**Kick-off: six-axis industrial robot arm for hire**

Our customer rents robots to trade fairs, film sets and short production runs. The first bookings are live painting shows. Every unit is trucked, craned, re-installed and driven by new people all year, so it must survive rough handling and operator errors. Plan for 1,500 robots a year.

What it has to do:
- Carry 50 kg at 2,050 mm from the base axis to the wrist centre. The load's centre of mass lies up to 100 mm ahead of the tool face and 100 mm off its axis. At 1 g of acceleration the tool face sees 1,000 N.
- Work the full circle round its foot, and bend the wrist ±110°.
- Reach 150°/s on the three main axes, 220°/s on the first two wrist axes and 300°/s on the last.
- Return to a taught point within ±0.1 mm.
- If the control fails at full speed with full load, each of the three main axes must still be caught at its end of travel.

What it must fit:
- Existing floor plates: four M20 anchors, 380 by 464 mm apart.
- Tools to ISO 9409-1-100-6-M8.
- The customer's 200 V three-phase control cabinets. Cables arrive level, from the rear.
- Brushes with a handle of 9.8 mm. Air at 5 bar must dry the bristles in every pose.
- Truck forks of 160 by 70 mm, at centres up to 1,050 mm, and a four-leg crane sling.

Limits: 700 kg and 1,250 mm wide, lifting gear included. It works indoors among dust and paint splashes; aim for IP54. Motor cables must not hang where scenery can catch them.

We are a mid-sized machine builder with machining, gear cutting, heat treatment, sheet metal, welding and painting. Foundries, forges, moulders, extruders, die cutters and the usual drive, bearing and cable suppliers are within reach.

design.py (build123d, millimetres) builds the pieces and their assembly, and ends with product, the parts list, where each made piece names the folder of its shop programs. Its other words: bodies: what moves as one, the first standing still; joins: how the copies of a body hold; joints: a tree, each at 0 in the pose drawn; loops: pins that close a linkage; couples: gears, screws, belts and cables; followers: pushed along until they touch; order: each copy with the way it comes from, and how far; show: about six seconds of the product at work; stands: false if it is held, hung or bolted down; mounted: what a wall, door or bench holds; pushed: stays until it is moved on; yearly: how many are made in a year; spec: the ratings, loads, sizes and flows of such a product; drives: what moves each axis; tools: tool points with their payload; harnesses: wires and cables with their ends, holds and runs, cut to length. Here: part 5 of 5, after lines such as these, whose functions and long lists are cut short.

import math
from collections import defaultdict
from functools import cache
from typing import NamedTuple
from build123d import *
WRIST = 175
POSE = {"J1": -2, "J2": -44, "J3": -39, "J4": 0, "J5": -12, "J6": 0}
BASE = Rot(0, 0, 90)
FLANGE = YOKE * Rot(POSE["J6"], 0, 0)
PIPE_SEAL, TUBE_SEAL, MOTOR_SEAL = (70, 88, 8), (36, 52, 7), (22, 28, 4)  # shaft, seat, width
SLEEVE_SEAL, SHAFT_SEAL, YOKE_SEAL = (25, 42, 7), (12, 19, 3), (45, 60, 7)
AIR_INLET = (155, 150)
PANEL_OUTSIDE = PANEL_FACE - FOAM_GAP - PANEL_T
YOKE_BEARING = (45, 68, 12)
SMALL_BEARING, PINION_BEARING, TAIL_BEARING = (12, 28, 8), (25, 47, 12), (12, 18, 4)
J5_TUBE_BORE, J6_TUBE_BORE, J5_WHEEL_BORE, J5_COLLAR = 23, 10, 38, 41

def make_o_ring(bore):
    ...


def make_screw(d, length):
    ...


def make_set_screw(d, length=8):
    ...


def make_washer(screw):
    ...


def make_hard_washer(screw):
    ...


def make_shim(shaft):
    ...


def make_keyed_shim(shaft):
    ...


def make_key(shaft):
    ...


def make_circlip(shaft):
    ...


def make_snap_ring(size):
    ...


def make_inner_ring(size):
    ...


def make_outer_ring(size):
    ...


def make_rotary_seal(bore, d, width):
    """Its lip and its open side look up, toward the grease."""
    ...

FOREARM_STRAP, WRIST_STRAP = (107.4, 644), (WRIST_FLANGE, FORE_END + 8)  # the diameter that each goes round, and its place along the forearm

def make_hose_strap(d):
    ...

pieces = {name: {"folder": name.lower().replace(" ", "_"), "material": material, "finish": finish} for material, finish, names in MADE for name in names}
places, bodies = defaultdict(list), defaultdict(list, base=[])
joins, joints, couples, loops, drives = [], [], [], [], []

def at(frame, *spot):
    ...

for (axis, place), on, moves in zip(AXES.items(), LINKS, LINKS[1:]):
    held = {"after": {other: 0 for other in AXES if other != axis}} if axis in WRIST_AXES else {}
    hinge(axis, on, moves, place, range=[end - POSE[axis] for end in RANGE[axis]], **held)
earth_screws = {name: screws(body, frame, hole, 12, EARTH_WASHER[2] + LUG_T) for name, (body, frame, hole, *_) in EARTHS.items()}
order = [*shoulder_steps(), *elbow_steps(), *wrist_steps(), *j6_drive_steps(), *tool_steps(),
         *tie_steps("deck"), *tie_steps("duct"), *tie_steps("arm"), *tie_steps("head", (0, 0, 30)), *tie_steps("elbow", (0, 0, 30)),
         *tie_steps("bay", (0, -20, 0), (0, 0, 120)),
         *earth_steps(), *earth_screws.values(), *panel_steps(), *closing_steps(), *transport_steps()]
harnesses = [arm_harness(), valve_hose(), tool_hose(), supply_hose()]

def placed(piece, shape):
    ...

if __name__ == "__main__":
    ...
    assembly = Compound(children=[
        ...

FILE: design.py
        *placed("Bearing 6005 outer ring", make_outer_ring(PINION_BEARING)),  # Bearing 6005 outer ring
        *placed("Bearing 6005 2RS inner ring", make_inner_ring(PINION_BEARING)),  # Bearing 6005 2RS inner ring
        *placed("Bearing 6005 2RS outer ring", make_outer_ring(PINION_BEARING)),  # Bearing 6005 2RS outer ring
        *placed("Bearing 6001 inner ring", make_inner_ring(SMALL_BEARING)),  # Bearing 6001 inner ring
        *placed("Bearing 6001 outer ring", make_outer_ring(SMALL_BEARING)),  # Bearing 6001 outer ring
        *placed("Bearing 6701 inner ring", make_inner_ring(TAIL_BEARING)),  # Bearing 6701 inner ring
        *placed("Bearing 6701 outer ring", make_outer_ring(TAIL_BEARING)),  # Bearing 6701 outer ring
        *placed("Bearing 6909 inner ring", make_inner_ring(YOKE_BEARING)),  # Bearing 6909 inner ring
        *placed("Bearing 6909 outer ring", make_outer_ring(YOKE_BEARING)),  # Bearing 6909 outer ring
        *placed("Circlip 12", make_circlip(12)),  # Circlip 12
        *placed("Circlip 25", make_circlip(25)),  # Circlip 25
        *placed("Snap ring 35", make_snap_ring(35)),  # Snap ring 35
        *placed("Snap ring 47", make_snap_ring(47)),  # Snap ring 47
        *placed("Forearm strap", make_hose_strap(FOREARM_STRAP[0])),  # Forearm strap
        *placed("Grease plug", make_set_screw(8)),  # Grease plug
        *placed("Hard washer M8", make_hard_washer(8)),  # Hard washer M8
        *placed("Hard washer M10", make_hard_washer(10)),  # Hard washer M10
        *placed("Hard washer M12", make_hard_washer(12)),  # Hard washer M12
        *placed("Hard washer M16", make_hard_washer(16)),  # Hard washer M16
        *placed("Key 4", make_key(12)),  # Key 4
        *placed("Key 5", make_key(J5_WHEEL_BORE)),  # Key 5
        *placed("Keyed shim 12", make_keyed_shim(12)),  # Keyed shim 12
        *placed("Keyed shim 22", make_keyed_shim(22)),  # Keyed shim 22
        *placed("Shim 12", make_shim(12)),  # Shim 12
        *placed("Shim 25", make_shim(25)),  # Shim 25
        *placed("Motor seal", make_rotary_seal(*MOTOR_SEAL)),  # Motor seal
        *placed("Pipe seal", make_rotary_seal(*PIPE_SEAL)),  # Pipe seal
        *placed("Set screw", make_set_screw(5)),  # Set screw
        *placed("Muff screw", make_set_screw(4, 6)),  # Muff screw
        *placed("Shaft seal", make_rotary_seal(*SHAFT_SEAL)),  # Shaft seal
        *placed("Sleeve seal", make_rotary_seal(*SLEEVE_SEAL)),  # Sleeve seal
        *placed("Tube seal", make_rotary_seal(*TUBE_SEAL)),  # Tube seal
        *placed("Washer M10", make_washer(10)),  # Washer M10
        *placed("Washer M5", make_washer(5)),  # Washer M5
        *placed("Wrist strap", make_hose_strap(WRIST_STRAP[0])),  # Wrist strap
        *placed("Yoke seal", make_rotary_seal(*YOKE_SEAL)),  # Yoke seal
        *placed("O-ring 10", make_o_ring(10)),  # O-ring 10
        *placed("O-ring 45", make_o_ring(45)),  # O-ring 45
        *placed("O-ring 70", make_o_ring(70)),  # O-ring 70
        *placed("O-ring 84", make_o_ring(84)),  # O-ring 84
        *placed("O-ring 98", make_o_ring(98)),  # O-ring 98
        *placed("O-ring 104", make_o_ring(104)),  # O-ring 104
        *placed("O-ring 112", make_o_ring(112)),  # O-ring 112
        *placed("O-ring 114", make_o_ring(114)),  # O-ring 114
        *placed("O-ring 118", make_o_ring(118)),  # O-ring 118
        *placed("O-ring 140", make_o_ring(140)),  # O-ring 140
        *placed("O-ring 158", make_o_ring(158)),  # O-ring 158
        *placed("O-ring 180", make_o_ring(180)),  # O-ring 180
        *placed("O-ring 208", make_o_ring(208)),  # O-ring 208
        *placed("O-ring 220", make_o_ring(220)),  # O-ring 220
        *placed("O-ring 284", make_o_ring(284)),  # O-ring 284
        *placed("O-ring 314", make_o_ring(314)),  # O-ring 314
        *placed("Screw M4x10", make_screw(4, 10)),  # Screw M4x10
        *placed("Screw M5x12", make_screw(5, 12)),  # Screw M5x12
        *placed("Screw M5x14", make_screw(5, 14)),  # Screw M5x14
        *placed("Screw M5x16", make_screw(5, 16)),  # Screw M5x16
        *placed("Screw M5x35", make_screw(5, 35)),  # Screw M5x35
        *placed("Screw M5x45", make_screw(5, 45)),  # Screw M5x45
        *placed("Screw M6x12", make_screw(6, 12)),  # Screw M6x12
        *placed("Screw M6x14", make_screw(6, 14)),  # Screw M6x14
        *placed("Screw M6x16", make_screw(6, 16)),  # Screw M6x16
        *placed("Screw M6x20", make_screw(6, 20)),  # Screw M6x20
        *placed("Screw M6x25", make_screw(6, 25)),  # Screw M6x25
        *placed("Screw M6x30", make_screw(6, 30)),  # Screw M6x30
        *placed("Screw M8x8", make_screw(8, 8)),  # Screw M8x8
        *placed("Screw M8x12", make_screw(8, 12)),  # Screw M8x12
        *placed("Screw M8x20", make_screw(8, 20)),  # Screw M8x20
        *placed("Screw M8x25", make_screw(8, 25)),  # Screw M8x25
        *placed("Screw M8x35", make_screw(8, 35)),  # Screw M8x35
        *placed("Screw M8x50", make_screw(8, 50)),  # Screw M8x50
        *placed("Screw M8x60", make_screw(8, 60)),  # Screw M8x60
        *placed("Screw M10x10", make_screw(10, 10)),  # Screw M10x10
        *placed("Screw M10x25", make_screw(10, 25)),  # Screw M10x25
        *placed("Screw M10x35", make_screw(10, 35)),  # Screw M10x35
        *placed("Screw M10x50", make_screw(10, 50)),  # Screw M10x50
        *placed("Screw M12x35", make_screw(12, 35)),  # Screw M12x35
        *placed("Screw M12x40", make_screw(12, 40)),  # Screw M12x40
        *placed("Screw M12x50", make_screw(12, 50)),  # Screw M12x50
        *placed("Screw M12x90", make_screw(12, 90)),  # Screw M12x90
        *placed("Screw M12x150", make_screw(12, 150)),  # Screw M12x150
        *placed("Screw M16x55", make_screw(16, 55)),  # Screw M16x55
    ])

product = {
    "name": "Six-axis industrial robot, 50 kg",
    "yearly": 1500,
    "pieces": pieces,
    "bodies": bodies,
    "joins": joins,
    "joints": joints,
    "couples": couples,
    "loops": loops,
    "followers": [{"joint": "dog", "between": ["Stop dog-1", "Stop sleeve-1"], "pushed": True}],
    "drives": drives,
    "tools": [{"on": "Tool flange-1", "at": at(FLANGE, WRIST, 0, 0), "payload_kg": 50}],
    "harnesses": harnesses,
    "order": order,
    "show": [{"move": {"J1": 14, "J2": 10, "J3": -8, "J4": -40, "J5": 34, "J6": 40}, "seconds": 1.2},
             {"move": {"J1": -85, "J2": 62, "J3": -8, "J4": 0, "J5": -13, "J6": 0}, "seconds": 1.6},
             {"move": {"J1": -85, "J2": 66, "J3": -6, "J4": 0, "J5": -11, "J6": 360}, "seconds": 1.2},
             {"move": {"J1": -14, "J2": 8, "J3": 14, "J4": 55, "J5": -10, "J6": 180}, "seconds": 1.5},
             {"move": dict.fromkeys(POSE, 0), "seconds": 1}],
    "stands": False,  # it is anchored with four M20 bolts, and works behind a fence
    "mounted": ["Base-1"],
    "spec": {"grams": 560000 + 45000,
             "volts": 200, "mates": [["Tool flange-1", "PCD 100"]],
             "loads": [{"on": "Tool flange-1", "newtons": 1000}],  # the payload, speeding up at 1 g
             "flows": [{"of": "air", "bar": 5, "in": at(BASE, PANEL_OUTSIDE - 14, *AIR_INLET), "out": at(BASE, PANEL_OUTSIDE + 16, *AIR_INLET), "bore": 3.5}]},
}
